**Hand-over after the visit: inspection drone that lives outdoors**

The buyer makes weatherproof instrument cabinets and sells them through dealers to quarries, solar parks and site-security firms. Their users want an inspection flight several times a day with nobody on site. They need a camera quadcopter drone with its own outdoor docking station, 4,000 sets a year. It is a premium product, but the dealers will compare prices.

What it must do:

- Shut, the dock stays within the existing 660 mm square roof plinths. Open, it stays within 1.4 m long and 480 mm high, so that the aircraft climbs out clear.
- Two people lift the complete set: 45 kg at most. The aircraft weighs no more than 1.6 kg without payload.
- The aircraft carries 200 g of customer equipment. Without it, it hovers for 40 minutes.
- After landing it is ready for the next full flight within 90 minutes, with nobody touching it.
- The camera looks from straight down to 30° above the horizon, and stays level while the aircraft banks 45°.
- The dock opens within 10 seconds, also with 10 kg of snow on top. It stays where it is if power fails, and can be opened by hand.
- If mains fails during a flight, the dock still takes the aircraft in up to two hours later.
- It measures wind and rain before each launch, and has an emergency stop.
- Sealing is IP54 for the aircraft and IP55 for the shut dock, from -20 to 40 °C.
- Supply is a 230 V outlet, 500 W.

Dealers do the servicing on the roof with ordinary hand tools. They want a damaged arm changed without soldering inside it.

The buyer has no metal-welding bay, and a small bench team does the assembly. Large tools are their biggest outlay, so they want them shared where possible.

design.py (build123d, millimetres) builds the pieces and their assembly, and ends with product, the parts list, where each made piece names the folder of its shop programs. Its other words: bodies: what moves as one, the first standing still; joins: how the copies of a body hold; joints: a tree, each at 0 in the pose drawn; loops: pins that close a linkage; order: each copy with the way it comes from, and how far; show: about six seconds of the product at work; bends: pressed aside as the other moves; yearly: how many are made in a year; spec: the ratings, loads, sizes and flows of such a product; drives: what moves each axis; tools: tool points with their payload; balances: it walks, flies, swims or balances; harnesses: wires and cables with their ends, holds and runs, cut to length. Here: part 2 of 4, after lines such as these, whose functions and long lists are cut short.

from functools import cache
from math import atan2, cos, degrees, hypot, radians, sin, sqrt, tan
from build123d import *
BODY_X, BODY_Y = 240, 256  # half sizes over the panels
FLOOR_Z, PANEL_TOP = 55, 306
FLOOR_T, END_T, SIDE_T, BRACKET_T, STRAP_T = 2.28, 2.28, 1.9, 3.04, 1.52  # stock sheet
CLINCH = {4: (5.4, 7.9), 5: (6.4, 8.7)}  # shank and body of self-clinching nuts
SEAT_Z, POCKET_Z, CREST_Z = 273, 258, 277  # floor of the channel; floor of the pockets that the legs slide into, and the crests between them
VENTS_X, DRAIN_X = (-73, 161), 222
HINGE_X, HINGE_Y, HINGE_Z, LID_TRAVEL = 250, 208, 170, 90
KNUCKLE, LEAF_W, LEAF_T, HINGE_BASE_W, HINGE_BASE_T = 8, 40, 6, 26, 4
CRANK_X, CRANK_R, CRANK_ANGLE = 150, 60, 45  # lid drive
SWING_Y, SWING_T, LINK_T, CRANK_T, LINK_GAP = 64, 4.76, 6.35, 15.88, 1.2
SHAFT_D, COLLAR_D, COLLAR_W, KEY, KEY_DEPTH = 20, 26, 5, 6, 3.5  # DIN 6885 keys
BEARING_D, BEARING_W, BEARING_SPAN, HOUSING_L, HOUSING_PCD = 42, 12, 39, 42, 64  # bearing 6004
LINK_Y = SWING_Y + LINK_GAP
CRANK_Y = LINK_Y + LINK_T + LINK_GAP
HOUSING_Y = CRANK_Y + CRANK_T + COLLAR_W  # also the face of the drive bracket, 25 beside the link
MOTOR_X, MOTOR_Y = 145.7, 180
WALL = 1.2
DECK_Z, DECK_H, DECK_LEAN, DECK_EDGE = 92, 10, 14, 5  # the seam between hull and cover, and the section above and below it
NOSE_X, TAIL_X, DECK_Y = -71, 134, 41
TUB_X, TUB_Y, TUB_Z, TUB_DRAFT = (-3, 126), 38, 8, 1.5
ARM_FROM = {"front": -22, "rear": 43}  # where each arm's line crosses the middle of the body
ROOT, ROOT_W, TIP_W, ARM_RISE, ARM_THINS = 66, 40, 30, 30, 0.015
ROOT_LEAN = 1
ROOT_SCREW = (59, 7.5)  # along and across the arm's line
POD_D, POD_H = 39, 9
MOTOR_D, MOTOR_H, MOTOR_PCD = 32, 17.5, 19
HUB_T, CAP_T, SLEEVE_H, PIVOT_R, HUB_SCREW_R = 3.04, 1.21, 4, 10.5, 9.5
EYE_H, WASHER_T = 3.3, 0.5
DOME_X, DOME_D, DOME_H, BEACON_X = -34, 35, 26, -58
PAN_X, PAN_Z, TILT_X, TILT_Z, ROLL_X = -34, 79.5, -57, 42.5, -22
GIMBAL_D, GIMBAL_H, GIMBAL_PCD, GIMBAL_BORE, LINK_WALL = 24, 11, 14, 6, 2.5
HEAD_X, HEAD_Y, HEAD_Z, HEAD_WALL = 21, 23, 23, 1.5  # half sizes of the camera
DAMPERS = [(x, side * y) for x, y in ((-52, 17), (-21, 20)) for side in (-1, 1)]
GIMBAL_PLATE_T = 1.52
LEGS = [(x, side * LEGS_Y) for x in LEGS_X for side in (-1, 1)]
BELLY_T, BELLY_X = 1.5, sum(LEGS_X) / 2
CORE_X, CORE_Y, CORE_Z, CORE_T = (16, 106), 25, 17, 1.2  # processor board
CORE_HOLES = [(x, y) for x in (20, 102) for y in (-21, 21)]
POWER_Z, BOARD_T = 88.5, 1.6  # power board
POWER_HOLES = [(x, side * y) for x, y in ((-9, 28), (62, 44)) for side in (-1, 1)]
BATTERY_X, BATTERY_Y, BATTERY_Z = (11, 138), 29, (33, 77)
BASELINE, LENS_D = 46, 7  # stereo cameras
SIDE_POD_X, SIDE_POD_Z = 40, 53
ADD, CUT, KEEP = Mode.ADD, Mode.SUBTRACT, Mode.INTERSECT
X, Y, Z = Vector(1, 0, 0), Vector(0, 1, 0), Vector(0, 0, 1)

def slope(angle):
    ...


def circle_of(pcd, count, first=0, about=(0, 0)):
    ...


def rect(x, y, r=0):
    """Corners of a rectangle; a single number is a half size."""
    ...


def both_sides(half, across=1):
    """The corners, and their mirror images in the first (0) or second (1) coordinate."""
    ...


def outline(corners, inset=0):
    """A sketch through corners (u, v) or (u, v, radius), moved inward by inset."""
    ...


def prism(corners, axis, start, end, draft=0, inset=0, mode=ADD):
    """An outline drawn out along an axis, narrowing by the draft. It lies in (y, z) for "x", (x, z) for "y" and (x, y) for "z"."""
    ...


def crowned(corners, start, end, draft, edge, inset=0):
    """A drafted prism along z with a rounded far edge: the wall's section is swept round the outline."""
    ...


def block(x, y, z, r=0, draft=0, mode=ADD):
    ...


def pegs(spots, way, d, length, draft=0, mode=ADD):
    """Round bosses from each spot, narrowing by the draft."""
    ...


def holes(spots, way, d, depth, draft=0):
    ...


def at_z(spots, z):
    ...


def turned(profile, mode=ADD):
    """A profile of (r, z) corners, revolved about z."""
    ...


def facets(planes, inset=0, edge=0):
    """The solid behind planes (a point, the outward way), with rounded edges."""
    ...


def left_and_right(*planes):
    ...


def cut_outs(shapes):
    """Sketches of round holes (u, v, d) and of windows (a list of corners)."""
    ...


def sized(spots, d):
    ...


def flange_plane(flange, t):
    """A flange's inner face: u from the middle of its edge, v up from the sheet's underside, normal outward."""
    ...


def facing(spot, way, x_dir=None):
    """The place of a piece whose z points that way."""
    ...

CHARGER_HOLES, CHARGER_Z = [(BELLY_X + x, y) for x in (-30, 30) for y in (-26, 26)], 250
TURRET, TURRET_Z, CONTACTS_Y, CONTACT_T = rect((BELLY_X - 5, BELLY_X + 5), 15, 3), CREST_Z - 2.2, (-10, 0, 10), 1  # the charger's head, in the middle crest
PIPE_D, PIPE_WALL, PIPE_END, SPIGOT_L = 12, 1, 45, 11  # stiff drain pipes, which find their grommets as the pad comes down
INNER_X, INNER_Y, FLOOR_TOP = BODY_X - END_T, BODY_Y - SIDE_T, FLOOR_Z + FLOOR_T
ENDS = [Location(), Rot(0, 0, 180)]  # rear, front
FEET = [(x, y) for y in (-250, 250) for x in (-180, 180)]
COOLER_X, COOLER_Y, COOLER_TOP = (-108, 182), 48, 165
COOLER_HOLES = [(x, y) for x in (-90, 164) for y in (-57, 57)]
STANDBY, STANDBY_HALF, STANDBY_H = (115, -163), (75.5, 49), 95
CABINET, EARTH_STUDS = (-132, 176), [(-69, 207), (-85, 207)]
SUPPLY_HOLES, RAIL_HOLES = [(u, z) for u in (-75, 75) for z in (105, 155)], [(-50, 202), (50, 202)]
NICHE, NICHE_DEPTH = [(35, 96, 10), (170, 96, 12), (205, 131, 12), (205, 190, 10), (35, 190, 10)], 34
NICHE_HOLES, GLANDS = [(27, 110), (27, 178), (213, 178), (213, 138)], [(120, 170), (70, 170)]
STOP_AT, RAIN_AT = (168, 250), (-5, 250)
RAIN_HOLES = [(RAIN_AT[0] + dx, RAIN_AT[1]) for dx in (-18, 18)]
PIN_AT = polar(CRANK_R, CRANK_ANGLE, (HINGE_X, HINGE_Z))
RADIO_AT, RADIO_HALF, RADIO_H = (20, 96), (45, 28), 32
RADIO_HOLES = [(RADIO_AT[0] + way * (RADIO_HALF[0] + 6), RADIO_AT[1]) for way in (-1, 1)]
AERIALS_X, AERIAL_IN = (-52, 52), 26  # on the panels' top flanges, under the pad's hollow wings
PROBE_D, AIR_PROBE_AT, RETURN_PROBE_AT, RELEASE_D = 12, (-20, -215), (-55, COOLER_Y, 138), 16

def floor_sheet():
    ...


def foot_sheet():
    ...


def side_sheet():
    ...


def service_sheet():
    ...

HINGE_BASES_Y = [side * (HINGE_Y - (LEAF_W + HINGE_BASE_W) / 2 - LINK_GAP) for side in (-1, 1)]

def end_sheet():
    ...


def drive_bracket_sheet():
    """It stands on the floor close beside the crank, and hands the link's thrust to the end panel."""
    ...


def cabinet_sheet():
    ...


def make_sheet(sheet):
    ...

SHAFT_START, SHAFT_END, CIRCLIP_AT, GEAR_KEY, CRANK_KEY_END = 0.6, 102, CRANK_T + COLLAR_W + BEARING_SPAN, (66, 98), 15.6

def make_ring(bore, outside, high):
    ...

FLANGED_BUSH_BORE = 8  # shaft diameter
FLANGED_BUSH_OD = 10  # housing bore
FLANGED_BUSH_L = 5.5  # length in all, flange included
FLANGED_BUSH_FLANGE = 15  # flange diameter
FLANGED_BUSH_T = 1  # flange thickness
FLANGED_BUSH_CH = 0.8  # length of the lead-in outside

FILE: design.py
def make_flanged_bush_bush():
    with BuildPart() as bush:
        with Locations((0, 0, FLANGED_BUSH_T - FLANGED_BUSH_L)):
            Cylinder(FLANGED_BUSH_OD / 2, FLANGED_BUSH_L, align=(Align.CENTER, Align.CENTER, Align.MIN))
        chamfer(bush.edges().filter_by(GeomType.CIRCLE).sort_by(Axis.Z)[0], FLANGED_BUSH_CH, FLANGED_BUSH_CH * tan(radians(30)), reference=bush.faces().filter_by(GeomType.CYLINDER)[0])
        Cylinder(FLANGED_BUSH_FLANGE / 2, FLANGED_BUSH_T, align=(Align.CENTER, Align.CENTER, Align.MIN))
        Cylinder(FLANGED_BUSH_BORE / 2, 3 * FLANGED_BUSH_L, mode=Mode.SUBTRACT)
        rims = bush.edges().filter_by(GeomType.CIRCLE)
        chamfer(rims.group_by(Axis.Z)[-1].sort_by(SortBy.RADIUS)[0], 0.3 * FLANGED_BUSH_T)
        fillet(rims.group_by(Axis.Z)[-1].sort_by(SortBy.RADIUS)[-1], 0.2 * FLANGED_BUSH_T)
    return bush.part


PARALLEL_KEY_B = 6  # width
PARALLEL_KEY_H = 6  # height
PARALLEL_KEY_L = 32  # length over the round ends
PARALLEL_KEY_CHAMFER = 0.3  # chamfer of the long edges


def make_parallel_key_key():
    with BuildPart() as key:
        with BuildSketch():
            SlotOverall(PARALLEL_KEY_L, PARALLEL_KEY_B)
        extrude(amount=PARALLEL_KEY_H)
        chamfer(key.faces().sort_by(Axis.Z)[0].edges() + key.faces().sort_by(Axis.Z)[-1].edges(), PARALLEL_KEY_CHAMFER)
    return key.part


def make_crank_key():
    r, floor = KEY / 2, SHAFT_D / 2 - KEY_DEPTH
    with BuildPart() as key:
        prism([(-r, SHAFT_START), (r, SHAFT_START), (r, CRANK_KEY_END, r), (-r, CRANK_KEY_END, r)], "x", floor, floor + KEY)
    return key.part


def make_gearmotor():
    """z along the output; the motor lies along -x, beside it."""
    with BuildPart() as case:
        turned([(17.1, 0), (39, 0), (39, 50, 4), (17.1, 50), (17.1, 35.1), (28.1, 35.1), (28.1, 14.9), (17.1, 14.9)])
        for d, start, length in ((36, 34, 80), (48, -46, 44), (47, -90, 72), (36, -162, 12)):  # worm, planetary stages, motor, Hall sensor
            pegs([(start, 37, 25)], -X, d, length)
        holes(at_z(circle_of(HOUSING_PCD, 4, 45), 0), Z, 5, 10)
    return case.part


def make_worm_wheel_hub():
    """An 8 mm key in its end slackens the cone that couples it to the worm wheel."""
    with BuildPart() as hub:
        turned([(SHAFT_D / 2, 0), (17.05, 0), (17.05, 15), (28, 15), (28, 35), (17.05, 35), (17.05, 50), (9, 50), (9, 56), (0, 56), (0, 44), (SHAFT_D / 2, 44)])
        block((0, SHAFT_D / 2 + 2.8), KEY / 2, (0, 44), mode=CUT)
        prism(circle_of(8 / cos(radians(30)), 6), "z", 56, 48, mode=CUT)
    return hub.part


def make_nut(d, flats, high):
    with BuildPart() as nut:
        prism(circle_of(flats / cos(radians(30)), 6), "z", 0, high)
        holes([(0, 0, 0)], Z, d, high)
    return nut.part


def make_insert():
    with BuildPart() as insert:
        turned(rect((1.25, INSERT_D / 2), (-INSERT_L, 0)))
    return insert.part


def make_clinch_nut(d):
    shank, body = CLINCH[d]
    with BuildPart() as nut:
        turned([(d / 2, -0.9), (shank / 2, -0.9), (shank / 2, 0), (body / 2, 0), (body / 2, 2), (d / 2, 2)])
    return nut.part


SWITCH_L = 30


def make_end_switch():
    """A threaded barrel between two nuts, with its face 1 from the crank."""
    with BuildPart() as switch:
        pegs([(0, 0, 0)], Z, 8, SWITCH_L)
    return switch.part


CONTROLLER_AT, CONTROLLER = (36, 0, COOLER_TOP + 8), rect((-87, 75), 45, 3)
CONTROLLER_HOLES = [(x, y) for x in (-70, 0, 70) for y in (-40, 40)]
JACK_AT, SUMP_X = (34, 32), 166
JACK_PEGS = [(JACK_AT[0] + x, JACK_AT[1] + 2) for x in (-5.7, 5.7)]  # RJ45 socket


def make_cooler():
    with BuildPart() as cooler:
        block(COOLER_X, COOLER_Y, (FLOOR_TOP, COOLER_TOP), 4)
        block((COOLER_X[0] + 8, COOLER_X[1] - 8), COOLER_Y + 16, (FLOOR_TOP, FLOOR_TOP + 3), 4)
        holes(at_z(COOLER_HOLES, FLOOR_TOP), Z, 5, 3)
        extrude([Pos(0, 0, FLOOR_TOP) * fin for fin in cut_outs([rect((x, x + 6), 42) for x in range(-98, 172, 9)])], 45, dir=Z, mode=CUT)  # hot fins
        for x in VENTS_X:
            block((x - 12, x + 12), 38, (COOLER_TOP, COOLER_TOP - 30), 4, mode=CUT)
        block((VENTS_X[0] - 12, VENTS_X[1] + 12), 38, (COOLER_TOP - 8, COOLER_TOP - 45), 4, mode=CUT)  # cold passage
        pegs([(SUMP_X, 0, PIPE_END)], Z, 7.6, 60)  # rain and condensate leave it through the floor
        holes([(SUMP_X, 0, PIPE_END)], Z, 6, 80)
        holes([RETURN_PROBE_AT], -Y, PROBE_D, 10)
        posts = [(CONTROLLER_AT[0] + x, y, CONTROLLER_AT[2]) for x, y in CONTROLLER_HOLES]
        pegs(posts, -Z, 6, 9)
        holes(posts, -Z, 3, 7)
    return cooler.part


def make_standby_battery():
    with BuildPart() as battery:
        block(*STANDBY_HALF, (0, STANDBY_H), 3)
        for y in (-25, 25):
            block((-66, -60), (y - 3, y + 3), (STANDBY_H, STANDBY_H + 4))
    return battery.part


def make_power_supply():
    """Drawn in the cabinet plate's frame, like the breaker."""
    with BuildPart() as supply:
        block(98, (72, 196), (0, -41), 2)
        holes(at_z(SUPPLY_HOLES, 0), -Z, 4, 8)
        holes([(45, 134, -41)], Z, 56, 2)
        block((-98, -20), (184, 196), (-20, -41), mode=CUT)  # terminal row
    return supply.part


RAIL_H = 7.5


def make_breaker():
    """DIN 43880 modules, 70 deep over the toggle, on an EN 60715 top-hat rail 35 x 7.5."""
    z = RAIL_HOLES[0][1]
    with BuildPart() as breaker:
        prism([(z + u, v) for u, v in both_sides([(13.5, 0), (13.5, RAIL_H - 1), (17.5, RAIL_H - 1), (17.5, RAIL_H), (12.5, RAIL_H), (12.5, 1)], 0)], "x", -58, 58)
        for x in (-27, -9, 9, 27):
            prism([(z + u, RAIL_H + v) for u, v in both_sides([(41, 0), (41, 44), (22.5, 44), (22.5, 62)], 0)], "x", x - 8.9, x + 8.9)
        block((-33, -3), (z - 3, z + 5), (RAIL_H + 62, RAIL_H + 70), 1)
        holes(at_z(RAIL_HOLES, 0), Z, 5, 1)
    return breaker.part


def make_charger():
    """Its head is bedded in sealant in the pad; the seated aircraft presses the pins in by 2 of their 3, with 1 N each."""
    with BuildPart() as charger:
        block((BELLY_X - 37, BELLY_X + 37), 32, (CHARGER_Z - 3, CHARGER_Z), 5)
        block((BELLY_X - 37, BELLY_X + 37), 20, (CHARGER_Z - 22, CHARGER_Z - 3), 3)
        prism(TURRET, "z", CHARGER_Z, TURRET_Z)
        pegs([(BELLY_X, y, TURRET_Z) for y in CONTACTS_Y], Z, 3.5, SEAT_Z + BELLY_Z - CONTACT_T - TURRET_Z)
        fillet(charger.edges().group_by(Axis.Z)[-1], 1.2)
        holes(at_z(CHARGER_HOLES, CHARGER_Z), -Z, 4.8, 3)
    return charger.part


RADIO_PORTS = {"power": (-34, -14), "board": (0, -12), "site": (30, 4), "satellite": (-18, -14), "aerial 1": (-34, 16), "aerial 2": (-16, 16)}


def make_radio():
    with BuildPart() as radio:
        block(*RADIO_HALF, (0, RADIO_H), 3)
        block(RADIO_HALF[0] + 12, 12, (0, 2), 3)
        holes([(x - RADIO_AT[0], 0, 0) for x, _ in RADIO_HOLES], Z, 4.5, 2)
        for name, (x, y) in RADIO_PORTS.items():
            wide, deep = {"power": (4.3, 3.7), "board": (6, 4.2), "site": (6, 4.2), "satellite": (2.6, 6.3)}.get(name, (3.2, 3.2))
            block((x - wide, x + wide), (y - deep, y + deep), (RADIO_H - 1, RADIO_H), wide if wide == deep else 0.5, mode=CUT)
    return radio.part


def make_stud_unit(stud, length, d, high):
    """An aerial or a probe: a round body on a threaded stud."""
    with BuildPart() as unit:
        turned([(0, -length), (stud / 2, -length), (stud / 2, 0), (d / 2, 0), (d / 2, high, d / 5), (0, high)])
    return unit.part


def make_blanking_plug(wall):
    r = RELEASE_D / 2
    with BuildPart() as plug:
        turned([(0, 0), (r - 1.5, 0), (r - 1.5, -wall - 2.5), (r - 0.5, -wall - 2.5), (r + 0.6, -wall), (r, -wall), (r, 0), (r + 2, 0), (r + 1, 1.5), (0, 1.5)])
    return plug.part


def make_pipe_grommet():
    r = PIPE_D / 2
    with BuildPart() as grommet:
        turned([(r - 0.2, -FLOOR_T - 1.5), (r + 2.8, -FLOOR_T - 1.5), (r + 2.8, -FLOOR_T), (r + 2, -FLOOR_T), (r + 2, 0), (r + 5, 0), (r + 5, 7), (r + 4, 7), (r - 0.2, 0)])
    return grommet.part


def make_stop_body():
    with BuildPart() as body:
        turned([(0, -40), (9, -40), (9, -14), (11, -14), (11, 0), (27, 0), (28, 30), (25, 30), (24, 3), (14.5, 3), (14.5, 14), (0, 14)])
        block(30, 17, (14, 31), mode=CUT)
    return body.part


def make_stop_head():
    with BuildPart() as head:
        turned([(0, 14), (10, 14), (10, 20), (20, 22), (20, 32, 4), (0, 35)])
    return head.part


ELBOW_R, GLAND_BORE, GLAND_CAP = 23, 7.3, 14


def make_gland():
    with BuildPart() as gland:
        turned([(4.5, -10), (10, -10), (10, 0), (13, 0), (13, 2), (4.5, 2)])
        revolve(Pos(0, 0, 2) * Face(Wire.make_circle(9.5), [Wire.make_circle(4.5)]), Axis((0, -ELBOW_R, 2), X), 90)
    return gland.part


SOCKET_L, SOCKET_NOSE = 22, 2


def make_network_socket():
    with BuildPart() as coupler:
        turned([(0, -SOCKET_L), (10, -SOCKET_L), (10, 0), (13, 0), (13, SOCKET_NOSE), (8, SOCKET_NOSE), (8, SOCKET_NOSE + 5), (0, SOCKET_NOSE + 5)])
        for z in (-SOCKET_L, SOCKET_NOSE + 4):
            block(6, 4.2, (z, z + 1), mode=CUT)
    return coupler.part


def make_network_plug():
    """A sealed elbow hood, screwed onto the socket."""
    with BuildPart() as plug:
        revolve(Pos(0, 0, SOCKET_NOSE) * Face(Wire.make_circle(9.5)), Axis((0, -ELBOW_R, SOCKET_NOSE), X), 90)
        pegs([(0, 0, SOCKET_NOSE)], Z, 24, 7)
        pegs([(0, -ELBOW_R, ELBOW_R + SOCKET_NOSE)], -Y, 21, GLAND_CAP, 10)
        holes([(0, 0, SOCKET_NOSE)], Z, 16, 5)
    return plug.part


def make_gland_cap():
    with BuildPart() as cap:
        turned([(GLAND_BORE / 2, 0), (10.5, 0), (10.5, GLAND_CAP, 5), (GLAND_BORE / 2, GLAND_CAP)])
    return cap.part


def make_rain_gauge():
    """Its foot is bedded in sealant over the cable hole."""
    with BuildPart() as gauge:
        block(25, (-9, 16), (0, 3), 3)
        block(11, (-7, 16), (3, 40), 2)
        pegs([(0, 16, 33)], Y, 64, 6)
        pegs([(0, 22, 33)], Y, 64, 12, 25)
        holes([(x - RAIN_AT[0], 0, 0) for x, _ in RAIN_HOLES], Z, 4.5, 3)
    return gauge.part


def make_wind_mast():
    with BuildPart() as mast:
        turned([(0, -9), (10, -9), (10, 0), (30, 0), (28, 8), (17, 14, 6), (15, 100), (3, 100), (3, 118), (0, 118)])
    return mast.part


def make_wind_cups():
    with BuildPart() as cup:
        with Locations((34, 0, 120)):
            Sphere(16)
            Sphere(14.8, mode=CUT)
        split(bisect_by=Plane.XZ.offset(2), keep=Keep.BOTTOM)
        block((8, 19), 1.5, (117, 123))
    with BuildPart() as cups:
        turned([(3.05, 100.1), (15, 100.1), (13, 128), (0, 138), (0, 118.1), (3.05, 118.1)])
        with PolarLocations(0, 3):
            add(cup.part)
    return cups.part


def make_grommet():
    with BuildPart() as grommet:
        turned([(4, -1.5), (8, -1.5), (8, 0), (6, 0), (6, END_T), (8, END_T), (8, END_T + 1.5), (4, END_T + 1.5)])
    return grommet.part


TIE_BRIDGE = 4


def make_tie_mount():
    with BuildPart() as mount:
        block(4.5, 2.5, (0, TIE_BRIDGE))
        block(2.5, 3, (0, TIE_BRIDGE - 1.2), mode=CUT)
        block(9.5, 9.5, (0, 1.2), 2)
    return mount.part


def make_buffer():
    with BuildPart() as buffer:
        pegs([(0, 0, 0)], -Z, 12, 5, 10.8)
    return buffer.part


def make_slab(x, y, z, r=0):
    with BuildPart() as slab:
        block(x, y, z, r)
    return slab.part


def make_board(corners, thickness, drilled=()):
    return make_sheet({"t": thickness, "outline": corners, "holes": drilled})


# ---------------------------------------------------------------- fuselage
ARMS = [("front", 1), ("front", -1), ("rear", 1), ("rear", -1)]


def arm_run(end):
    """From where the arm's line crosses the body to the motor, along x."""
    return (MOTOR_X if end == "rear" else -MOTOR_X) - ARM_FROM[end]


def arm_line(end, side):
    """x runs level along the arm, from the middle of the body."""
    return Pos(ARM_FROM[end], 0, 0) * Rot(0, 0, degrees(atan2(side * MOTOR_Y, arm_run(end))))


def arm_pitch(end):
    return degrees(atan2(ARM_RISE, hypot(arm_run(end), MOTOR_Y) - ROOT))


def arm_length(end):
    return hypot(ARM_RISE, hypot(arm_run(end), MOTOR_Y) - ROOT)


def on_arm(end, side, along, across):
    return tuple((arm_line(end, side) * Pos(along, across)).position)[:2]


ROOT_SCREWS = [on_arm(end, side, ROOT_SCREW[0], way * ROOT_SCREW[1]) for end, side in ARMS for way in (-1, 1)]
TIE_T, TIED = 1.21, [spot for spot in ROOT_SCREWS if spot[0] > 70]  # a strap joins the rear arms across the battery bay
ROOT_PILOT_D, ROOT_BOSS_D, ROOT_PLAY = 4.5, 6.5, 0.04
INSERT_D, INSERT_L = 3.5, 4  # heat-set inserts M2.5
LAP_W, LAP_H, LAP_PLAY = 1.1, 1.2, 0.05  # a lip inside each seam locates the upper shell; the cover is bedded on it in sealant that stays soft
GRILLE_Y, GRILLE_Z = 30, (DECK_Z - 5.5, DECK_Z + 5.5)


def clamp_z(spot):
    """Where a boss of the cover ends."""
    return TONGUE_Z[1] + TIE_T * (spot in TIED)


def deck_plan():
    """An X, with stubs that run on past the arm roots."""
    half, stub = ROOT_W / 2, ROOT + 16
    return both_sides([(NOSE_X, on_arm("front", 1, 57.4, half)[1], 6), (*on_arm("front", 1, stub, half), 10), (*on_arm("front", 1, stub, -half), 10), (*on_arm("front", 1, 36, -half), 9),
                       (*on_arm("rear", 1, 36, half), 9), (*on_arm("rear", 1, stub, half), 10), (*on_arm("rear", 1, stub, -half), 10), (*on_arm("rear", 1, 58.6, -half), 8), (TAIL_X, DECK_Y, 16)])


@cache
def deck_body(way, inset):
    """The upper body above (1) or below (-1) its seam."""
    with BuildPart() as deck:
        crowned(deck_plan(), DECK_Z - way, DECK_Z + way * (DECK_H - inset), DECK_LEAN, DECK_EDGE - inset, inset - slope(DECK_LEAN))
    return deck.part


@cache
def past_roots():
    """What lies beyond the face of each arm root."""
    with BuildPart() as beyond:
        for end, side in ARMS:
            with Locations(arm_line(end, side) * Pos(ROOT, 0, DECK_Z) * Rot(0, ROOT_LEAN, 0)):
                Box(30, ROOT_W + 4, 40, align=(Align.MIN, Align.CENTER, Align.CENTER))
    return beyond.part


@cache
def hull_body(inset):
    with BuildPart() as body:
        crowned(rect(TUB_X, TUB_Y, 6), DECK_Z - 2, TUB_Z + inset, TUB_DRAFT, 3 - inset, inset)
        add(deck_body(-1, inset))
    return body.part


LATCH_Z, LATCH_W = sum(BATTERY_Z) / 2, 12
BAY = [(y, LATCH_Z + z, r) for y, z, r in both_sides(both_sides([(BATTERY_Y + 0.4, LATCH_Z - BATTERY_Z[0] + 0.4, 0.8), (BATTERY_Y + 0.4, LATCH_W / 2 + 0.6, 0), (BATTERY_Y + 3.4, LATCH_W / 2 + 0.6, 0)]), 0)]
TAIL_VENTS = [rect((y - 1.2, y + 1.2), (14, 28), 1) for y in range(-16, 17, 4)]
SIDE_POD_Y = TUB_Y - (DECK_Z - 2 - SIDE_POD_Z) * slope(TUB_DRAFT)
SIDE_HOLE = (SIDE_POD_X, SIDE_POD_Z - 9)
TRAY_Z, TRAY_TOP = BATTERY_Z[0] - 3.8, BATTERY_Z[0] - 2.3


def make_hull():
    floor = DECK_Z - DECK_H
    with BuildPart() as lap:
        prism(deck_plan(), "z", DECK_Z - 6, DECK_Z, inset=WALL + LAP_PLAY - 0.3)
        add(hull_body(WALL / 2), mode=KEEP)
        prism(deck_plan(), "z", DECK_Z, DECK_Z + LAP_H, draft=DECK_LEAN, inset=WALL + LAP_PLAY)
        prism(deck_plan(), "z", DECK_Z + LAP_H, floor, draft=1, inset=WALL + LAP_W, mode=CUT)
        block((NOSE_X - 2, NOSE_X + 8), GRILLE_Y + 1, (floor, DECK_Z + LAP_H), draft=-1, mode=CUT)
    with BuildPart() as hull:
        add(hull_body(0))
        split(bisect_by=Plane.XY.offset(DECK_Z), keep=Keep.BOTTOM)
        add(hull_body(WALL), mode=CUT)
        add(lap.part)
        add(past_roots(), mode=CUT)
        block((NOSE_X - 2, NOSE_X + 4), GRILLE_Y, (DECK_Z, GRILLE_Z[0]), draft=3, mode=CUT)
        holes([(PAN_X, 0, floor - 1)], Z, GIMBAL_D + 4, 3)
        holes(at_z(DAMPERS, floor - 1), Z, 4, 3)
        for spot in ROOT_SCREWS:
            pegs([(*spot, floor + WALL)], Z, ROOT_PILOT_D - ROOT_PLAY, clamp_z(spot) - 0.5 - floor - WALL)
            pegs([(*spot, clamp_z(spot) - 0.5)], Z, ROOT_PILOT_D - ROOT_PLAY, 0.3, 35)  # lead-in
        holes(at_z(ROOT_SCREWS, floor - 1), Z, 2.6, 6)
        pegs(at_z(POWER_HOLES, floor + 0.6), Z, 4.8, POWER_Z - floor - 0.6, 1)
        holes(at_z(POWER_HOLES, POWER_Z), -Z, 1.75, 5.5, 0.5)
        prism(both_sides([(5, 19, 2), (15, 19, 1), (15, 27, 1), (108, 27, 1), (108, 19, 1), (118, 19, 2)]), "z", TUB_Z - 1, TUB_Z + 2, mode=CUT)
        pegs(at_z(LEGS, TUB_Z + 0.6), Z, 5.2, TRAY_Z - TUB_Z - 0.6, 0.6)
        holes(at_z(LEGS, TUB_Z), Z, 1.75, 11, 0.5)
        holes(at_z(LEGS, TRAY_Z), -Z, 1.75, 11, 0.5)
        for window in (BAY, *TAIL_VENTS):
            prism(window, "x", TUB_X[1] - 4, TUB_X[1] + 1, mode=CUT)
        holes([(SIDE_HOLE[0], -50, SIDE_HOLE[1])], Y, 8, 100)
    return hull.part


HUMP_Z, PORT_X, MOUNT_DEPTH = 107, 104, INSERT_L + 0.5
PORT_WELL, PORT_SHELL, FLAP_STUDS, STUD_D = rect(3, 5.9, 2.9), rect(1.6, 4.5, 1.5), [(-4, -11.5), (-4, 11.5)], 2.4
MOUNT_HOLES = [(23, -20, DECK_Z + DECK_H), (23, 20, DECK_Z + DECK_H), (79, -12, HUMP_Z), (79, 12, HUMP_Z)]


@cache
def cover_body(inset):
    with BuildPart() as body:
        add(deck_body(1, inset))
        add(facets([((0, 0, HUMP_Z), Z), ((0, 0, DECK_Z + 2), -Z), ((72, 0, HUMP_Z), (-slope(9), 0, 1)), ((124, 0, HUMP_Z), (1, 0, slope(20))), ((26, 0, 0), -X),
                    *left_and_right(((0, 23, HUMP_Z), (0, 1, slope(35))))], inset, 2.2))
    return body.part


def make_top_cover():
    top = DECK_Z + DECK_H
    with BuildPart() as cover:
        add(cover_body(0))
        split(bisect_by=Plane.XY.offset(DECK_Z), keep=Keep.TOP)
        add(cover_body(WALL), mode=CUT)
        add(past_roots(), mode=CUT)
        block((NOSE_X - 2, NOSE_X + 4), GRILLE_Y, (DECK_Z, GRILLE_Z[1]), draft=3, mode=CUT)
        for spot in ROOT_SCREWS:
            pegs([(*spot, top - WALL)], -Z, ROOT_BOSS_D - ROOT_PLAY, top - WALL - clamp_z(spot), 0.5)
            holes([(*spot, clamp_z(spot))], Z, INSERT_D, INSERT_L)
            holes([(*spot, clamp_z(spot))], Z, INSERT_D - 0.2, top - WALL - clamp_z(spot), 0.5)
        holes([(DOME_X, 0, top - 2)], Z, DOME_D - 6, 3)
        holes([(BEACON_X, 0, top - 2)], Z, 7.2, 3)
        pegs([(x, y, z - 0.6) for x, y, z in MOUNT_HOLES], -Z, 6.4, MOUNT_DEPTH + 0.4, 1)
        holes(MOUNT_HOLES, -Z, INSERT_D, MOUNT_DEPTH)  # blind, so that no rain reaches the power board
        prism([(PORT_X + x, y, r) for x, y, r in PORT_WELL], "z", HUMP_Z - 2, HUMP_Z + 1, mode=CUT)
        holes([(PORT_X + x, y, HUMP_Z) for x, y in FLAP_STUDS], -Z, STUD_D, WALL)
    return cover.part


def make_dome():
    top, ledge = DOME_D / 2 - DOME_H * slope(6), 11
    with BuildPart() as dome:
        turned([(DOME_D / 2, 0), (top, DOME_H, 5), (0, DOME_H), (0, DOME_H - 1.4), (top - 1.25, DOME_H - 1.4, 3.6), (DOME_D / 2 - 1.4, 0)])
        with BuildPart(mode=Mode.PRIVATE) as rib:  # the satellite board seats on eight ribs
            prism([(12.6, ledge), (15.6, ledge), (14.3, DOME_H - 4), (12.3, DOME_H - 1.6)], "y", -1, 1)
            block((10, 20), 0.75, (DOME_H, ledge), draft=0.5, mode=KEEP)
        with PolarLocations(0, 8):
            add(rib.part)
    return dome.part


def make_port_flap():
    """It hinges on two studs that are buttoned into the cover; its collar seals round the socket, and catches under the cover with a bead."""
    with BuildPart() as flap:
        prism(PORT_WELL, "z", 0, -WALL)
        prism(PORT_WELL, "z", -WALL, -WALL - 0.9, draft=30, inset=-0.35)
        prism(PORT_SHELL, "z", 0, -3, mode=CUT)
        pegs(at_z(FLAP_STUDS, 0), -Z, STUD_D, WALL)
        pegs(at_z(FLAP_STUDS, -WALL), -Z, STUD_D + 1, 1.6, 25)
        block(7, 15, (0, 2.5), 4, draft=15)
        block((6, 10), 4, (0, 1.2), 1)
    return flap.part


def arm_tie_sheet():
    """The root screws clamp it; one hole is a slot, for the hull's shrinkage."""
    x, y, r = TIED[0][0], abs(TIED[0][1]), ROOT_PILOT_D / 2 + 0.1
    return {"t": TIE_T, "outline": rect((x - 4.5, x + 4.5), y + 4.5, 4), "holes": [(x, -y, 2 * r), rect((x - r, x + r), (y - r - 0.25, y + r + 0.25), r)]}


def bay_seal_sheet():
    """Half a frame behind the hull's tail wall, which wipes the battery."""
    high, foot = BATTERY_Z[1] - LATCH_Z, LATCH_W / 2 + 0.8
    return {"t": 2, "outline": both_sides([(BATTERY_Y + 1.6, high + 2.6, 1), (BATTERY_Y + 1.6, foot), (BATTERY_Y - 0.6, foot), (BATTERY_Y - 0.6, high - 0.3)], 0), "holes": []}


def make_nose_grille():
    """Drawn with z forward, x across and y up."""
    y, z = GRILLE_Y - 0.35, 5.45
    with BuildPart() as grille:
        block(y, z, (0, 2.4), 1)
        holes([(side * BASELINE / 2, 0, 0) for side in (-1, 1)], Z, LENS_D + 0.2, 3)
        extrude(cut_outs([rect((x - 1.4, x + 1.4), 4, 0.6) for x in range(-16, 17, 4)]), 3, dir=Z, mode=CUT)
    return grille.part


@cache
def side_pod_body(inset):
    with BuildPart() as body:
        crowned(rect(37, 17, 8), 0, 11 - inset, 20, 3 - inset, inset)
    return body.part


def make_side_pod():
    with BuildPart() as pod:
        add(side_pod_body(0))
        add(side_pod_body(WALL), mode=CUT)
        holes([(side * BASELINE / 2, 0, 8) for side in (-1, 1)], Z, LENS_D + 0.2, 4)
    return pod.part


# ---------------------------------------------------------------- arms: x along the seam from the root, z square to it
TONGUE_Z = (DECK_Z - DECK_H + WALL, DECK_Z - DECK_H + WALL + 2)
TONGUE_Y, TONGUE_L, HEEL_X, POD_TOP_T = 12.5, 13, -1.7, 2
HOOK_Z = (DECK_H - WALL - 1.6, DECK_H - WALL)  # the upper shell's tongue, which the cover's bosses pass through


def level_root(end):
    """Level with the aircraft, at the arm's root."""
    return Rot(0, arm_pitch(end), 0)


def motor_seat(end):
    return Pos(arm_length(end), 0, 0) * level_root(end) * Pos(0, 0, POD_H)


def root_face(end):
    return Plane(Rot(0, arm_pitch(end) + ROOT_LEAN, 0) * Plane.YZ.location)


@cache
def arm_body(end, way, inset):
    """The upper (1) or lower (-1) half of an arm with its motor pod, as a solid."""
    length, taper = arm_length(end), (ROOT_W - TIP_W) / 2 / arm_length(end)
    with BuildPart() as pod:
        pegs([(length, 0, -way)], Z * way, POD_D + 2 * slope(6) - 2 * inset, 20 if way > 0 else 13 - inset, 6)
        if way > 0:
            split(bisect_by=Plane(motor_seat(end)).offset(-inset * POD_TOP_T / WALL), keep=Keep.BOTTOM)
        fillet(pod.faces().sort_by(Axis.Z)[-1 if way > 0 else 0].edges(), (1.8 if way > 0 else 7) - inset)
    with BuildPart() as arm:
        add(facets([((0, 0, way * DECK_H), (ARM_THINS, 0, way)), ((0, 0, -way * 15), Z * -way), ((-20, 0, 0), -X), ((length - 5, 0, 0), X),
                    *left_and_right(((0, ROOT_W / 2, 0), (taper, 1, way * slope(DECK_LEAN))))], inset, DECK_EDGE))
        add(pod.part)
        if way > 0:  # the fin that lifts a drooping blade over the arm
            crest = (length - 72, 0, 17)
            add(facets([(crest, (-slope(16), 0, 1)), (crest, (1, 0, slope(20))), ((0, 0, 1), -Z), ((length - 108, 0, 0), -X), *left_and_right(((0, 2.4, 17), (0, 1, slope(14))))], inset, 1.6))
        split(bisect_by=Plane.XY.offset(-way * 0.5 * bool(inset)), keep=Keep.TOP if way > 0 else Keep.BOTTOM)
    return arm.part


def tongue_spots(end, level):
    """The tongues are drilled in a jig, square to their faces."""
    return [(level_root(end) * Pos(ROOT_SCREW[0] - ROOT, way * ROOT_SCREW[1], level)).position for way in (-1, 1)]


def make_arm_upper(end, drilled=True):
    with BuildPart() as hollow:  # the roof thickens toward the tongue
        add(arm_body(end, 1, WALL))
        split(bisect_by=Plane(level_root(end) * Pos(0, 0, HOOK_Z[0]) * Rot(0, -arm_pitch(end) - 9, 0)), keep=Keep.BOTTOM)
    with BuildPart() as shell:
        add(arm_body(end, 1, 0))
        split(bisect_by=root_face(end), keep=Keep.TOP)
        add(hollow.part, mode=CUT)
        add(level_root(end) * make_slab((-TONGUE_L, 2), TONGUE_Y, HOOK_Z))
        if drilled:
            holes(tongue_spots(end, HOOK_Z[1]), -Plane(level_root(end)).z_dir, ROOT_BOSS_D, 3)
        seat = motor_seat(end) * Pos(0, 0, -POD_TOP_T / 2)
        holes([(seat * Pos(x, y)).position - Z * 3 for x, y in circle_of(MOTOR_PCD, 4, 45)], Z, 3.1, 6)
        holes([seat.position - Z * 4], Z, 11, 8)
    return shell.part


@cache
def arm_tongue(end):
    with BuildPart() as tongue:
        z0, z1 = (z - DECK_Z for z in TONGUE_Z)
        extrude(level_root(end) * Plane.XZ.location * outline([(-TONGUE_L, z0), (4, z0), (22, z0 + 18 * slope(arm_pitch(end) + 1)), (6, z1 + 0.6), (0, z1), (-TONGUE_L, z1)]), TONGUE_Y, both=True)
    return tongue.part


def make_arm_lower(end, drilled=True):
    length = arm_length(end)
    inside = [(x, ROOT_W / 2 - WALL / cos(radians(DECK_LEAN)) - x * (ROOT_W - TIP_W) / 2 / length) for x in (8, length - 24)]
    with BuildPart() as lap:
        prism([*((x, y - LAP_W) for x, y in inside), *((x, y + 0.3) for x, y in inside[::-1])], "z", 0, -6, draft=-1)
        add(arm_body(end, -1, WALL / 2), mode=KEEP)
        prism([*((x, y - LAP_W) for x, y in inside), *((x, y - LAP_PLAY) for x, y in inside[::-1])], "z", 0, LAP_H - 0.4, draft=DECK_LEAN)
        mirror(about=Plane.XZ)
    with BuildPart() as shell:
        add(arm_body(end, -1, 0))
        add(arm_body(end, -1, WALL), mode=CUT)
        add(lap.part)
        block((-4, 1), TONGUE_Y, (WALL / 2 - DECK_H, 1.5 * WALL - DECK_H))
        split(bisect_by=root_face(end), keep=Keep.TOP)
        split(bisect_by=Plane.YZ.offset(HEEL_X), keep=Keep.TOP)
        add(arm_tongue(end))
        if drilled:
            holes(tongue_spots(end, TONGUE_Z[1] - DECK_Z), -Plane(level_root(end)).z_dir, ROOT_PILOT_D, 3)
        holes([(arm_length(end), 0, -13)], Z, 10.2, 4)  # lamp
    return shell.part


# ---------------------------------------------------------------- propellers
BLADE = [(15, 10, 0, EYE_H, 0), (20, 13, 6, 3.1, 0), (27, 20, 16, 2.7, 0.5), (36, 24, 18, 2.4, 1), (52, 23.5, 15, 2.1, 1), (70, 22, 12.5, 1.8, 0.8),
         (88, 20.5, 10.5, 1.6, 0.5), (104, 17.5, 9.5, 1.4, 0.3), (116, 14.5, 8.5, 1.3, 0.8), (124, 10, 8, 1.2, 2.5), (129.5, 4, 8, 1.1, 5.5)]  # from the pivot: chord, pitch angle, thickness, sweep
NOSE = 0.3  # the round nose's share of what a section has over its trailing edge
TRAILING_EDGE = 1  # the thinnest that the mould fills


def blade_line(row, hand, side):
    """Points across a blade's upper (1) or lower (-1) face or its camber line (0). hand 1 turns anticlockwise seen from above."""
    x, chord, pitch, thick, sweep = row
    foil = min(max((x - BLADE[0][0]) / 12, 0), 1)
    points = []
    for u in (-1, -0.6, 0, 0.5, 0.85, 1):
        full = (1 - u * u) * (1 + 0.4 * u)
        edge = TRAILING_EDGE + NOSE * (thick - TRAILING_EDGE) * (1 + u) / 2
        half = (thick * (1 - foil) + foil * (edge + (thick - edge) * full)) / 2
        y = u * chord / 2 - sweep
        points.append(Vector(x, hand * y, EYE_H / 2 + y * slope(pitch) + foil * 0.035 * chord * (1 - u * u) + side * half))
    return points


def make_blade(hand):
    sections = []
    for row in BLADE:
        upper, lower = blade_line(row, hand, 1), blade_line(row, hand, -1)[::-1]
        tip = (upper[-1] + lower[0]) / 2 + Y * hand * 0.4 * (upper[-1] - lower[0]).length
        nose = Edge.make_line(upper[-1], lower[0]) if row == BLADE[0] else Edge.make_three_point_arc(upper[-1], tip, lower[0])
        sections.append(Face(Wire([Edge.make_spline(upper, parameters=[0, 0.2, 0.5, 0.75, 0.925, 1]), nose,
                                   Edge.make_spline(lower, parameters=[0, 0.075, 0.25, 0.5, 0.8, 1]), Edge.make_line(lower[-1], upper[0])])))
    with BuildPart() as blade:
        loft(sections)
        prism([(-5, -5, 5), (BLADE[0][0], -5), (BLADE[0][0], 5), (-5, 5, 5)], "z", 0, EYE_H)
        holes([(0, 0, 0)], Z, 4.2, EYE_H)
    return blade.part


PIVOTS, HUB_HOLES = [(0, PIVOT_R), (0, -PIVOT_R)], [(HUB_SCREW_R, 0), (-HUB_SCREW_R, 0)]


def hub_sheet():
    return {"t": HUB_T, "outline": rect(15, 15, 15), "holes": [(0, 0, 4.1), *sized(HUB_HOLES, 2.8)], "taps": sized(PIVOTS, 2.5)}


def hub_cap_sheet():
    return {"t": CAP_T, "outline": rect(6, PIVOT_R + 6, 6), "holes": sized(PIVOTS, 2.7)}


# ---------------------------------------------------------------- motors, their insides
def make_motor_stator():
    with BuildPart() as stator:
        turned([(0, 0), (15.5, 0), (15.5, 3.5), (5.7, 3.5), (5.7, 13.5), (4.5, 13.5), (4.5, 9.5), (3.8, 9.5), (3.8, 6), (4.5, 6), (4.5, 0.6), (0, 0.6)])
        holes(at_z(circle_of(MOTOR_PCD, 4, 45), 0), Z, 2.5, 3.5)
        tooth = outline(both_sides([(5.4, 0.8), (12, 0.8), (12, 2.5), (12.75, 2.5), (12.98, 0.7)]))
        extrude([Pos(0, 0, 5.5) * Rot(0, 0, 30 * k) * tooth for k in range(12)], 7, dir=Z)
    return stator.part


def make_motor_winding():
    with BuildPart() as winding:
        add(Pos(0, 0, 4.2) * make_ring(13, 15.6, 1))
        coil, window = outline(both_sides([(7, 1.6), (11.8, 2.7)])), outline(rect((6, 12), 0.8))
        extrude([Pos(0, 0, 4.2) * Rot(0, 0, 30 * k) * coil for k in range(12)], 9.6, dir=Z)
        extrude([Pos(0, 0, 5.5) * Rot(0, 0, 30 * k) * window for k in range(12)], 7, dir=Z, mode=CUT)
    return winding.part


def make_motor_bell():
    r = MOTOR_D / 2
    with BuildPart() as bell:
        turned([(0, 1), (2.8, 1), (2.8, 1.95), (1.98, 1.95), (1.98, 13.55), (2.8, 13.55), (2.8, 14.3), (r - 1.2, 14.3), (r - 1.2, 4), (r, 4), (r, MOTOR_H - 1), (r - 1, MOTOR_H), (2, MOTOR_H), (2, MOTOR_H + 2.5), (0, MOTOR_H + 2.5)])
        magnet = outline(rect((13.3, 15), 2.4))
        extrude([Pos(0, 0, 5) * Rot(0, 0, 360 / 14 * k) * magnet for k in range(14)], 8, dir=Z)
        holes(at_z(HUB_HOLES, MOTOR_H), -Z, 2.5, 3.2)
    return bell.part


def make_gimbal_stator():
    with BuildPart() as stator:
        turned([(4, 0), (GIMBAL_D / 2, 0), (GIMBAL_D / 2, 3), (9.7, 3), (9.7, 8.2), (4, 8.2)])
        holes(at_z(circle_of(GIMBAL_PCD, 3), 0), Z, 2, 4.5)
    return stator.part


def make_gimbal_rotor():
    with BuildPart() as rotor:
        turned([(GIMBAL_BORE / 2, 0.5), (3.97, 0.5), (3.97, 8.25), (10, 8.25), (10, 3.4), (GIMBAL_D / 2, 3.4), (GIMBAL_D / 2, GIMBAL_H), (GIMBAL_BORE / 2, GIMBAL_H)])
        holes(at_z(circle_of(GIMBAL_PCD, 3), GIMBAL_H), -Z, 2, 2.75)
    return rotor.part


# ---------------------------------------------------------------- gimbal
YOKE_Y, WEB_X, YOKE_KNEE = HEAD_Y + GIMBAL_H, ROLL_X + GIMBAL_H, -38
PAN = facing((PAN_X, 0, PAN_Z + GIMBAL_H), -Z, -X)
ROLL = facing((WEB_X, 0, TILT_Z), -X, Y + Z)
TILT = facing((TILT_X, YOKE_Y, TILT_Z), -Y, -X)
IDLER = facing((TILT_X, -YOKE_Y, TILT_Z), Y, -X)
PAN_PLAN = [(WEB_X + 4, -10.7), (WEB_X + 4, 10.7), (PAN_X - 12, 12.5, 11.8), (PAN_X - 12, -12.5, 11.8)]
PAN_WEB = [(-10.7, TILT_Z - 11, 10.7), (10.7, TILT_Z - 11, 10.7), (10.7, PAN_Z), (-10.7, PAN_Z)]
YOKE_SIDE = [(ROLL_X + 1, TILT_Z - 10.4), (ROLL_X + 1, TILT_Z + 10.4), (TILT_X - 12, TILT_Z + 12.5, 11.8), (TILT_X - 12, TILT_Z - 12.5, 11.8)]
YOKE_OUTSIDE = both_sides([(-75, YOKE_Y + LINK_WALL), (YOKE_KNEE + 1, YOKE_Y + LINK_WALL), (ROLL_X, 20, 6)])
YOKE_INSIDE = both_sides([(-80, YOKE_Y), (YOKE_KNEE, YOKE_Y), (YOKE_KNEE, YOKE_Y - 1.2), (ROLL_X - LINK_WALL, 18.8, 3.5)])
PAN_CABLE_Z, YOKE_CABLE_X = TILT_Z + 17, -41.5


def bolt_circle(motor, z):
    return [(motor * Pos(x, y, z)).position for x, y in circle_of(GIMBAL_PCD, 3)]


def make_pan_arm(drilled=True):
    with BuildPart() as arm:
        prism(PAN_PLAN, "z", PAN_Z - LINK_WALL, PAN_Z)
        split(bisect_by=Plane.YZ.offset(WEB_X + LINK_WALL), keep=Keep.BOTTOM)
        prism(PAN_WEB, "x", WEB_X, WEB_X + LINK_WALL)
        holes([(WEB_X, 0, z) for z in (TILT_Z, PAN_CABLE_Z)], X, GIMBAL_BORE + 1, LINK_WALL)
        if drilled:
            holes(bolt_circle(ROLL, 0), X, 2.3, LINK_WALL)
            holes(bolt_circle(PAN, GIMBAL_H), -Z, 2.3, LINK_WALL)
            holes([(PAN_X, 0, PAN_Z)], -Z, GIMBAL_BORE + 1, LINK_WALL)
    return arm.part


def make_yoke(drilled=True):
    with BuildPart() as yoke:
        prism(YOKE_OUTSIDE, "z", TILT_Z - 15, TILT_Z + 15)
        prism(YOKE_INSIDE, "z", TILT_Z - 15, TILT_Z + 15, mode=CUT)
        prism(YOKE_SIDE, "y", -50, 50, mode=KEEP)
        holes([(ROLL_X, 0, TILT_Z)], -X, GIMBAL_BORE + 1, LINK_WALL)
        if drilled:
            holes([(YOKE_CABLE_X, YOKE_Y - 2, TILT_Z)], Y, 5, 6)
            holes(bolt_circle(ROLL, GIMBAL_H), -X, 2.3, LINK_WALL)
            holes(bolt_circle(TILT, 0), Y, 2.3, LINK_WALL)
            holes(bolt_circle(IDLER, 0), -Y, 2.3, LINK_WALL)
            holes([TILT.position], Y, GIMBAL_BORE + 1, LINK_WALL)
    return yoke.part

TRUNNION = [(GIMBAL_D / 2, 0), (GIMBAL_D / 2, GIMBAL_H - 0.6), (2.1, GIMBAL_H - 0.6), (2.1, GIMBAL_H - 0.05), (1.485, GIMBAL_H - 0.05), (1.485, GIMBAL_H + 2.7), (1.185, GIMBAL_H + 3)]


def make_trunnion():
    with BuildPart() as trunnion:
        turned([(0, 0), *TRUNNION, (0, TRUNNION[-1][1])])
        holes(at_z(circle_of(GIMBAL_PCD, 3), 0), Z, 2, 4)
        holes(at_z(circle_of(GIMBAL_PCD, 3), 0), Z, 1.6, 5.5)
    return trunnion.part


@cache
def camera_body(inset):
    with BuildPart() as body:
        crowned(rect(HEAD_X, HEAD_Z, 7), 0, HEAD_Y - inset, 2, 3 - inset, inset)
    return body.part


WINDOW_Y, WINDOW_Z = 19.5, 16
TILT_SEAT_D = 7.03  # bearing 683, with room for retaining compound


def make_camera_shell(drilled=True):
    """Half of the camera's housing: z along the tilt axis, x forward."""
    with BuildPart() as shell:
        add(camera_body(0))
        add(camera_body(HEAD_WALL), mode=CUT)
        block((HEAD_X - 6, HEAD_X + 3), WINDOW_Z, (0, WINDOW_Y), draft=2, mode=CUT)
        pegs([(0, 0, HEAD_Y - 1)], -Z, 9.8, 2, 3)
        holes([(0, 0, HEAD_Y - 3)], Z, TILT_SEAT_D if drilled else 6.2, 3, 0 if drilled else 3)
        if drilled:
            holes(at_z(circle_of(GIMBAL_PCD, 3), HEAD_Y), -Z, 2.3, HEAD_WALL)
    return shell.part


LENSES = [(-9, 6, 15), (9, 7.5, 12), (9.5, -7.5, 13), (-5, -9, 7), (-14, -9, 6)]  # tele, wide, thermal, rangefinder


def make_camera_module():
    with BuildPart() as module:
        block((-HEAD_X + 3, 10), 16, (-13, 13), 2)
        edge = WINDOW_Z - 0.05
        prism(both_sides([(-WINDOW_Y + 0.05, edge - WINDOW_Y * slope(2)), (0, edge), (WINDOW_Y - 0.05, edge - WINDOW_Y * slope(2))]), "x", -HEAD_X, -HEAD_X + 3)
        for y, z, d in LENSES:
            holes([(-HEAD_X, y, z)], X, d, 1.5, 35)
    return module.part


DAMPER_H = PAN_Z + GIMBAL_H - (DECK_Z - DECK_H + WALL)


def make_damper():
    top = DAMPER_H + GIMBAL_PLATE_T
    with BuildPart() as damper:
        turned([(0, -WALL - 1.2), (2, -WALL - 1.2), (3, -WALL - 0.4), (3, -WALL), (2, -WALL), (2, 0), (3.8, 0), (3.8, 1.2), (2.2, DAMPER_H / 2, 4), (3.8, DAMPER_H - 1.2), (3.8, DAMPER_H),
                (2, DAMPER_H), (2, top), (3, top), (3, top + 0.4), (2, top + 1.2), (0, top + 1.2)])
    return damper.part


# ---------------------------------------------------------------- belly, battery and small units of the aircraft
BELLY_Z, PROCESSOR_AT, PEDESTAL_Z = TUB_Z - BELLY_T, (78, 14), CORE_Z - 2.95  # the thermal pad is squeezed from 2 to 1.55
HULL_GATES = [(x, y) for x in (19, 85) for y in (-30, 30)]
CONTACT_HOLE, LAMP_AT, FAN_X = (BELLY_X - 3.5, -11), (32, 13), 111
PEDESTAL = rect((PROCESSOR_AT[0] - 8, PROCESSOR_AT[0] + 8), (PROCESSOR_AT[1] - 8, PROCESSOR_AT[1] + 8), 3)


def make_belly_plate(drilled=True):
    with BuildPart() as plate:
        block((3, 120), 32.5, (BELLY_Z, TUB_Z), 5)
        for y in (-30, -26.5, -23, 23, 26.5, 30):  # cooling fins
            for x in ((20, BELLY_X - 6), (BELLY_X + 6, 103)):
                block(x, (y - 0.75, y + 0.75), (BELLY_Z, BELLY_Z - 3), draft=3)
        prism(PEDESTAL, "z", TUB_Z, PEDESTAL_Z, draft=4)
        prism(PEDESTAL, "z", BELLY_Z, PEDESTAL_Z - BELLY_T, draft=4, inset=BELLY_T, mode=CUT)
        pegs(at_z(CORE_HOLES, TUB_Z), Z, 5, CORE_Z - TUB_Z, 2)
        holes(at_z(HULL_GATES, TUB_Z), -Z, 7, 0.5, 10)  # room for the hull's gate marks
        holes(at_z(LEGS, BELLY_Z), Z, 2.8, BELLY_T)
        holes([(*CONTACT_HOLE, BELLY_Z)], Z, 7, BELLY_T)
        holes([(*LAMP_AT, BELLY_Z)], Z, 7.2, BELLY_T)
        holes([(BELLY_X + way * BASELINE / 2, 0, BELLY_Z) for way in (-1, 1)], Z, LENS_D + 0.3, BELLY_T)
        if drilled:
            holes(at_z(CORE_HOLES, CORE_Z), -Z, 2, 5)
            holes(at_z(CORE_HOLES, CORE_Z), -Z, 1.6, 6.5)
    return plate.part


LEG_SEAT = 4.8


def make_leg():
    with BuildPart() as leg:
        turned([(1.25, BELLY_Z), (5, BELLY_Z), (4.2, POCKET_Z - SEAT_Z, 1.2), (2.7, POCKET_Z - SEAT_Z), (2.45, LEG_SEAT), (1.25, LEG_SEAT)])
    return leg.part


SOCKET_X, SOCKET_HOLES = (4, 10.4), [(7.2, -10), (7.2, 10)]
CASE_WALL, CASE_DRAFT, CASE_TOP = 1.4, 0.6, BATTERY_Z[1] - 1.5
BUTTON_X, BUTTON_D = BATTERY_X[1] - (CASE_TOP - LATCH_Z) * slope(CASE_DRAFT), 7


def make_battery_tray():
    """Its runners lift the battery over the screw heads."""
    with BuildPart() as tray:
        prism(both_sides([(3.5, 15, 1), (6.5, 17, 1), (6.5, 31.2, 1), (119, 31.2, 1)]), "z", TRAY_Z, TRAY_TOP)
        for side in (-1, 1):
            block((20, 105), (side * 29.5 - 0.7, side * 29.5 + 0.7), (TRAY_TOP, TRAY_TOP + 10), draft=1)
            block((14, 118), (side * 19 - 0.6, side * 19 + 0.6), (TRAY_TOP, BATTERY_Z[0]), draft=1)
        for x in (22, 54, 86):
            block((x, x + 24), 13, (TRAY_Z, TRAY_TOP), 4, mode=CUT)
        holes(at_z(LEGS, TRAY_Z), Z, 2.6, 2)
        holes(at_z(SOCKET_HOLES, TRAY_Z), Z, 2.3, 2)
    return tray.part


def make_battery_connector():
    with BuildPart() as connector:
        block(SOCKET_X, 14, (TRAY_TOP, 74), 1)
        for y in range(-9, 10, 3):
            block((SOCKET_X[1], 16), (y - 0.3, y + 0.3), (67, 72))
        holes(at_z(SOCKET_HOLES, TRAY_TOP), Z, 2, 5)
    return connector.part


@cache
def case_body(inset):
    with BuildPart() as body:
        prism(rect(BATTERY_X, BATTERY_Y, 4), "z", CASE_TOP, BATTERY_Z[0] + inset, CASE_DRAFT, inset)
        chamfer(body.edges().group_by(Axis.Z)[0], 1.5 - 0.6 * inset)
    return body.part


def make_battery_case():
    with BuildPart() as case:
        add(case_body(0))
        add(case_body(CASE_WALL), mode=CUT)
        block((BATTERY_X[0] - 2, BATTERY_X[0] + 4), 12.6, (CASE_TOP, 64.8), draft=3, mode=CUT)
        holes([(BUTTON_X + 1, 0, LATCH_Z)], -X, BUTTON_D, 3)
    return case.part


def make_power_button():
    """A rubber skin over the hole in the case; its pip stands on the pack's switch."""
    with BuildPart() as button:
        turned([(0, -2.4), (1.2, -2.4), (1.4, 0), (5.5, 0), (5, 1), (0, 1)])
    return button.part


def make_battery_lid():
    with BuildPart() as lid:
        block(BATTERY_X, BATTERY_Y, (CASE_TOP, BATTERY_Z[1]), 4, draft=3)
        for side in (-1, 1):  # tongues that locate it for welding
            block((BATTERY_X[0] + 6, BATTERY_X[1] - 6), (side * 27 - 0.5, side * 27 + 0.5), (CASE_TOP, CASE_TOP - 1))
    return lid.part


def make_cell_pack():
    with BuildPart() as pack:
        prism(rect(26.8, (BATTERY_Z[0] + CASE_WALL, CASE_TOP - 1.3), 2.5), "x", 16, 124)
        block((BATTERY_X[0], 16), 11.8, (65, CASE_TOP - 1.3))
        block((124, BUTTON_X - 2.45), 3, (LATCH_Z - 3, LATCH_Z + 3))  # switch
        for y in range(-9, 10, 3):
            block((BATTERY_X[0], 16.5), (y - 0.3, y + 0.3), (66.5, 72.5), mode=CUT)
    return pack.part


BARB_X = TUB_X[1] - WALL - (DECK_Z - 2 - LATCH_Z) * slope(TUB_DRAFT)  # the inside of the tail wall; the barb's face follows its corner and leans with it
LATCH = [(92, 0), (102, 0), (104.5, 1.1), (118, 1.1), (123, 1.9), (126, 1.9), (137, 4), (137, 5.7, 0.6), (131, 4.7, 2), (126, 3.4),
         (BARB_X, 3.4), (BARB_X - 0.1, 4.1), (BARB_X - 0.35, 4.8), (122.5, 4.8), (118, 3.4), (103.5, 3.4), (101, 2.3), (97, 2.3), (92, 1.2)]


def make_battery_latch():
    """A leaf on the battery's flank; its barb catches 1.2 behind the hull's tail wall, and lets go under 5 N on its tip."""
    with BuildPart() as latch:
        prism(LATCH, "z", -LATCH_W / 2, LATCH_W / 2)
    return latch.part


def make_stereo_camera():
    """Two heads on a strip of board, with a way for air between them."""
    with BuildPart() as camera:
        block(28, 4.5, (-4.5, 0), 1)
        block(18, 5, (-3.3, 0), mode=CUT)
        pegs([(way * BASELINE / 2, 0, 0) for way in (-1, 1)], Z, LENS_D, 2.8)
        fillet(camera.edges().group_by(Axis.Z)[-1], 1.2)
    return camera.part


def make_lamp(d, reach):
    with BuildPart() as lamp:
        turned([(0, -1.5), (d / 2 + 1.2, -1.5), (d / 2 + 1.2, 0), (d / 2, 0), (d / 2, reach, min(reach - WALL, 3)), (0, reach)])
    return lamp.part


def make_fan():
    with BuildPart() as fan:
        block(10, 10, (0, 6), 1)
        holes([(0, 0, 0)], Z, 18.6, 6)
        pegs([(0, 0, 0)], Z, 9, 5.5)
        block(9.6, 0.6, (0, 0.8))
        for k in range(5):
            with Locations(Rot(0, 0, 72 * k) * Pos(6.3, 0, 3.3) * Rot(40, 0, 0)):
                Box(4.8, 5, 0.5)
    return fan.part


PORT_DEPTH = 6.5


def make_accessory_port():
    """USB Type-C receptacle: 8.34 x 2.56 inside, with a tongue of 6.69 x 0.7."""
    with BuildPart() as port:
        block(5, 8, (-PORT_DEPTH, 0), 2)
        prism(PORT_WELL, "z", 0, -1.1, inset=-0.5, mode=CUT)
        prism(PORT_SHELL, "z", -1.1, WALL)
        block(2.56 / 2, 8.34 / 2, (-5, WALL), 1.2, mode=CUT)
        block(0.7 / 2, 6.69 / 2, (-5, WALL - 0.5))
    return port.part


POWER_BOARD = both_sides([(-13, 33, 2), (54, 33, 2), (58.5, 48, 2), (67, 48, 2), (67, 33, 2), (100, 33, 3)])
BATTERY_PADS, SUPPLY_PLUG = (3, 0), (31.3, -8.4)
WIRE_HOLES = [(BATTERY_PADS[0], BATTERY_PADS[1] + side * 3.9, 2.15) for side in (-1, 1)]
SATELLITE_R, SATELLITE_Z = 14.5, DECK_Z + DECK_H + 10


# ---------------------------------------------------------------- places in the dock
def on_face(frame, spots, z, way=1):
    """Screws on a face of that frame, heads toward its +z (1) or -z (-1)."""
    return [frame * Pos(x, y, z) * Rot(0 if way > 0 else 180, 0, 0) for x, y in spots]


def at_both_ends(places):
    return [end * place for end in ENDS for place in places]


HERE = Location()
SIDE, SERVICE = facing((0, -BODY_Y, 0), Y, -X), facing((0, BODY_Y, 0), -Y, X)
END = facing((INNER_X, 0, 0), X, Y)
BRACKET = facing((CRANK_X, HOUSING_Y, 0), Y, -X)
PLATE = facing((*CABINET, 0), Y, -X)
FLOOR, FOOT_PLACES = Pos(0, 0, FLOOR_Z), [facing((x, y, 0), Y * -y, X * y) for x, y in FEET]


def nut_places(frame, sheet):
    """A sheet's clinch nuts stand on the side away from their screws."""
    places = on_face(frame, sheet.get("nuts", []), *((sheet["t"], 1) if sheet.get("nuts_on_top") else (0, -1)))
    for flange in sheet.get("flanges", []):
        places += on_face(frame * flange_plane(flange, sheet["t"]).location, flange.get("nuts", []), 0, -1)
    return places


CLINCHED = {"Foot": (FOOT_PLACES, foot_sheet()), "Floor": ([FLOOR], floor_sheet()), "Side panel": ([SIDE], side_sheet()), "Service panel": ([SERVICE], service_sheet()),
            "End panel": (at_both_ends([END]), end_sheet()), "Cabinet plate": ([PLATE], cabinet_sheet()), "Drive bracket": (at_both_ends([BRACKET]), drive_bracket_sheet())}
CLINCH_NUTS = [(f"{name}-{n + 1}", place) for name, (frames, sheet) in CLINCHED.items() for n, frame in enumerate(frames) for place in nut_places(frame, sheet)]


def on_shaft(y, turn=0):
    return facing((CRANK_X, y, HINGE_Z), Y, X) * Rot(0, 0, -turn)


SHAFT = on_shaft(CRANK_Y, CRANK_ANGLE)
CRANK_PIN_X = PIN_AT[0] - HINGE_X + CRANK_X
CRANK_PIN, SWING_PIN = facing((CRANK_PIN_X, LINK_Y - 0.2, PIN_AT[1]), Y, -Z), facing((PIN_AT[0], SWING_Y - SWING_T, PIN_AT[1]), Y, -Z)
HINGE_PINS = [facing((HINGE_X, y - side * HINGE_BASE_W / 2, HINGE_Z), Y * side, -Z) for side, y in zip((-1, 1), HINGE_BASES_Y)]
STOP = SERVICE * Pos(*STOP_AT) * Rot(0, 180, 0)
GLAND, NETWORK, RELEASE = (SERVICE * Pos(x, z, SIDE_T + NICHE_DEPTH) * Rot(0, 180, 0) for x, z in [*GLANDS, (CRANK_X, HINGE_Z)])
RADIO, AIR_PROBE = Pos(*RADIO_AT, FLOOR_TOP), Pos(*AIR_PROBE_AT, FLOOR_TOP)
AERIALS, BASE_AERIAL = [Pos(x, BODY_Y - AERIAL_IN, PANEL_TOP) for x in AERIALS_X], Pos(AERIALS_X[0], AERIAL_IN - BODY_Y, PANEL_TOP)

# ---------------------------------------------------------------- places in the aircraft
AIR = Pos(0, 0, SEAT_Z)
ARM_PLACES = [AIR * arm_line(end, side) * Pos(ROOT, 0, DECK_Z) * Rot(0, -arm_pitch(end), 0) for end, side in ARMS]
MOTORS = [place * motor_seat(end) for place, (end, _) in zip(ARM_PLACES, ARMS)]
ROTOR_NAMES, HANDS = ["front right", "front left", "rear right", "rear left"], [1, -1, -1, 1]
HEADINGS, SPLAYS = [200, 9, 150, 124], [4, 18, 3, 4]
ROTORS = [Pos(motor.position) * Rot(0, 0, heading) for motor, heading in zip(MOTORS, HEADINGS)]
HUB_TOP = MOTOR_H + HUB_T
BLADE_PIVOTS = [rotor * Pos(x, y, HUB_TOP) * Rot(0, 0, splay if y > 0 else -splay) for rotor, splay in zip(ROTORS, SPLAYS) for x, y in PIVOTS]
SIDE_PODS = [AIR * facing((SIDE_POD_X, side * SIDE_POD_Y, SIDE_POD_Z), (0, side, -slope(TUB_DRAFT)), X) for side in (1, -1)]
GRILLE = AIR * facing((NOSE_X + 3, 0, DECK_Z), -X, -Y)
HEAD = AIR * Pos(TILT_X, 0, TILT_Z)
CASE_Y = BATTERY_Y - (CASE_TOP - LATCH_Z) * slope(CASE_DRAFT)
ROOF = DECK_Z + DECK_H
TAIL_WALL = AIR * facing((BARB_X, 0, LATCH_Z), (-1, 0, slope(TUB_DRAFT)), -Y)
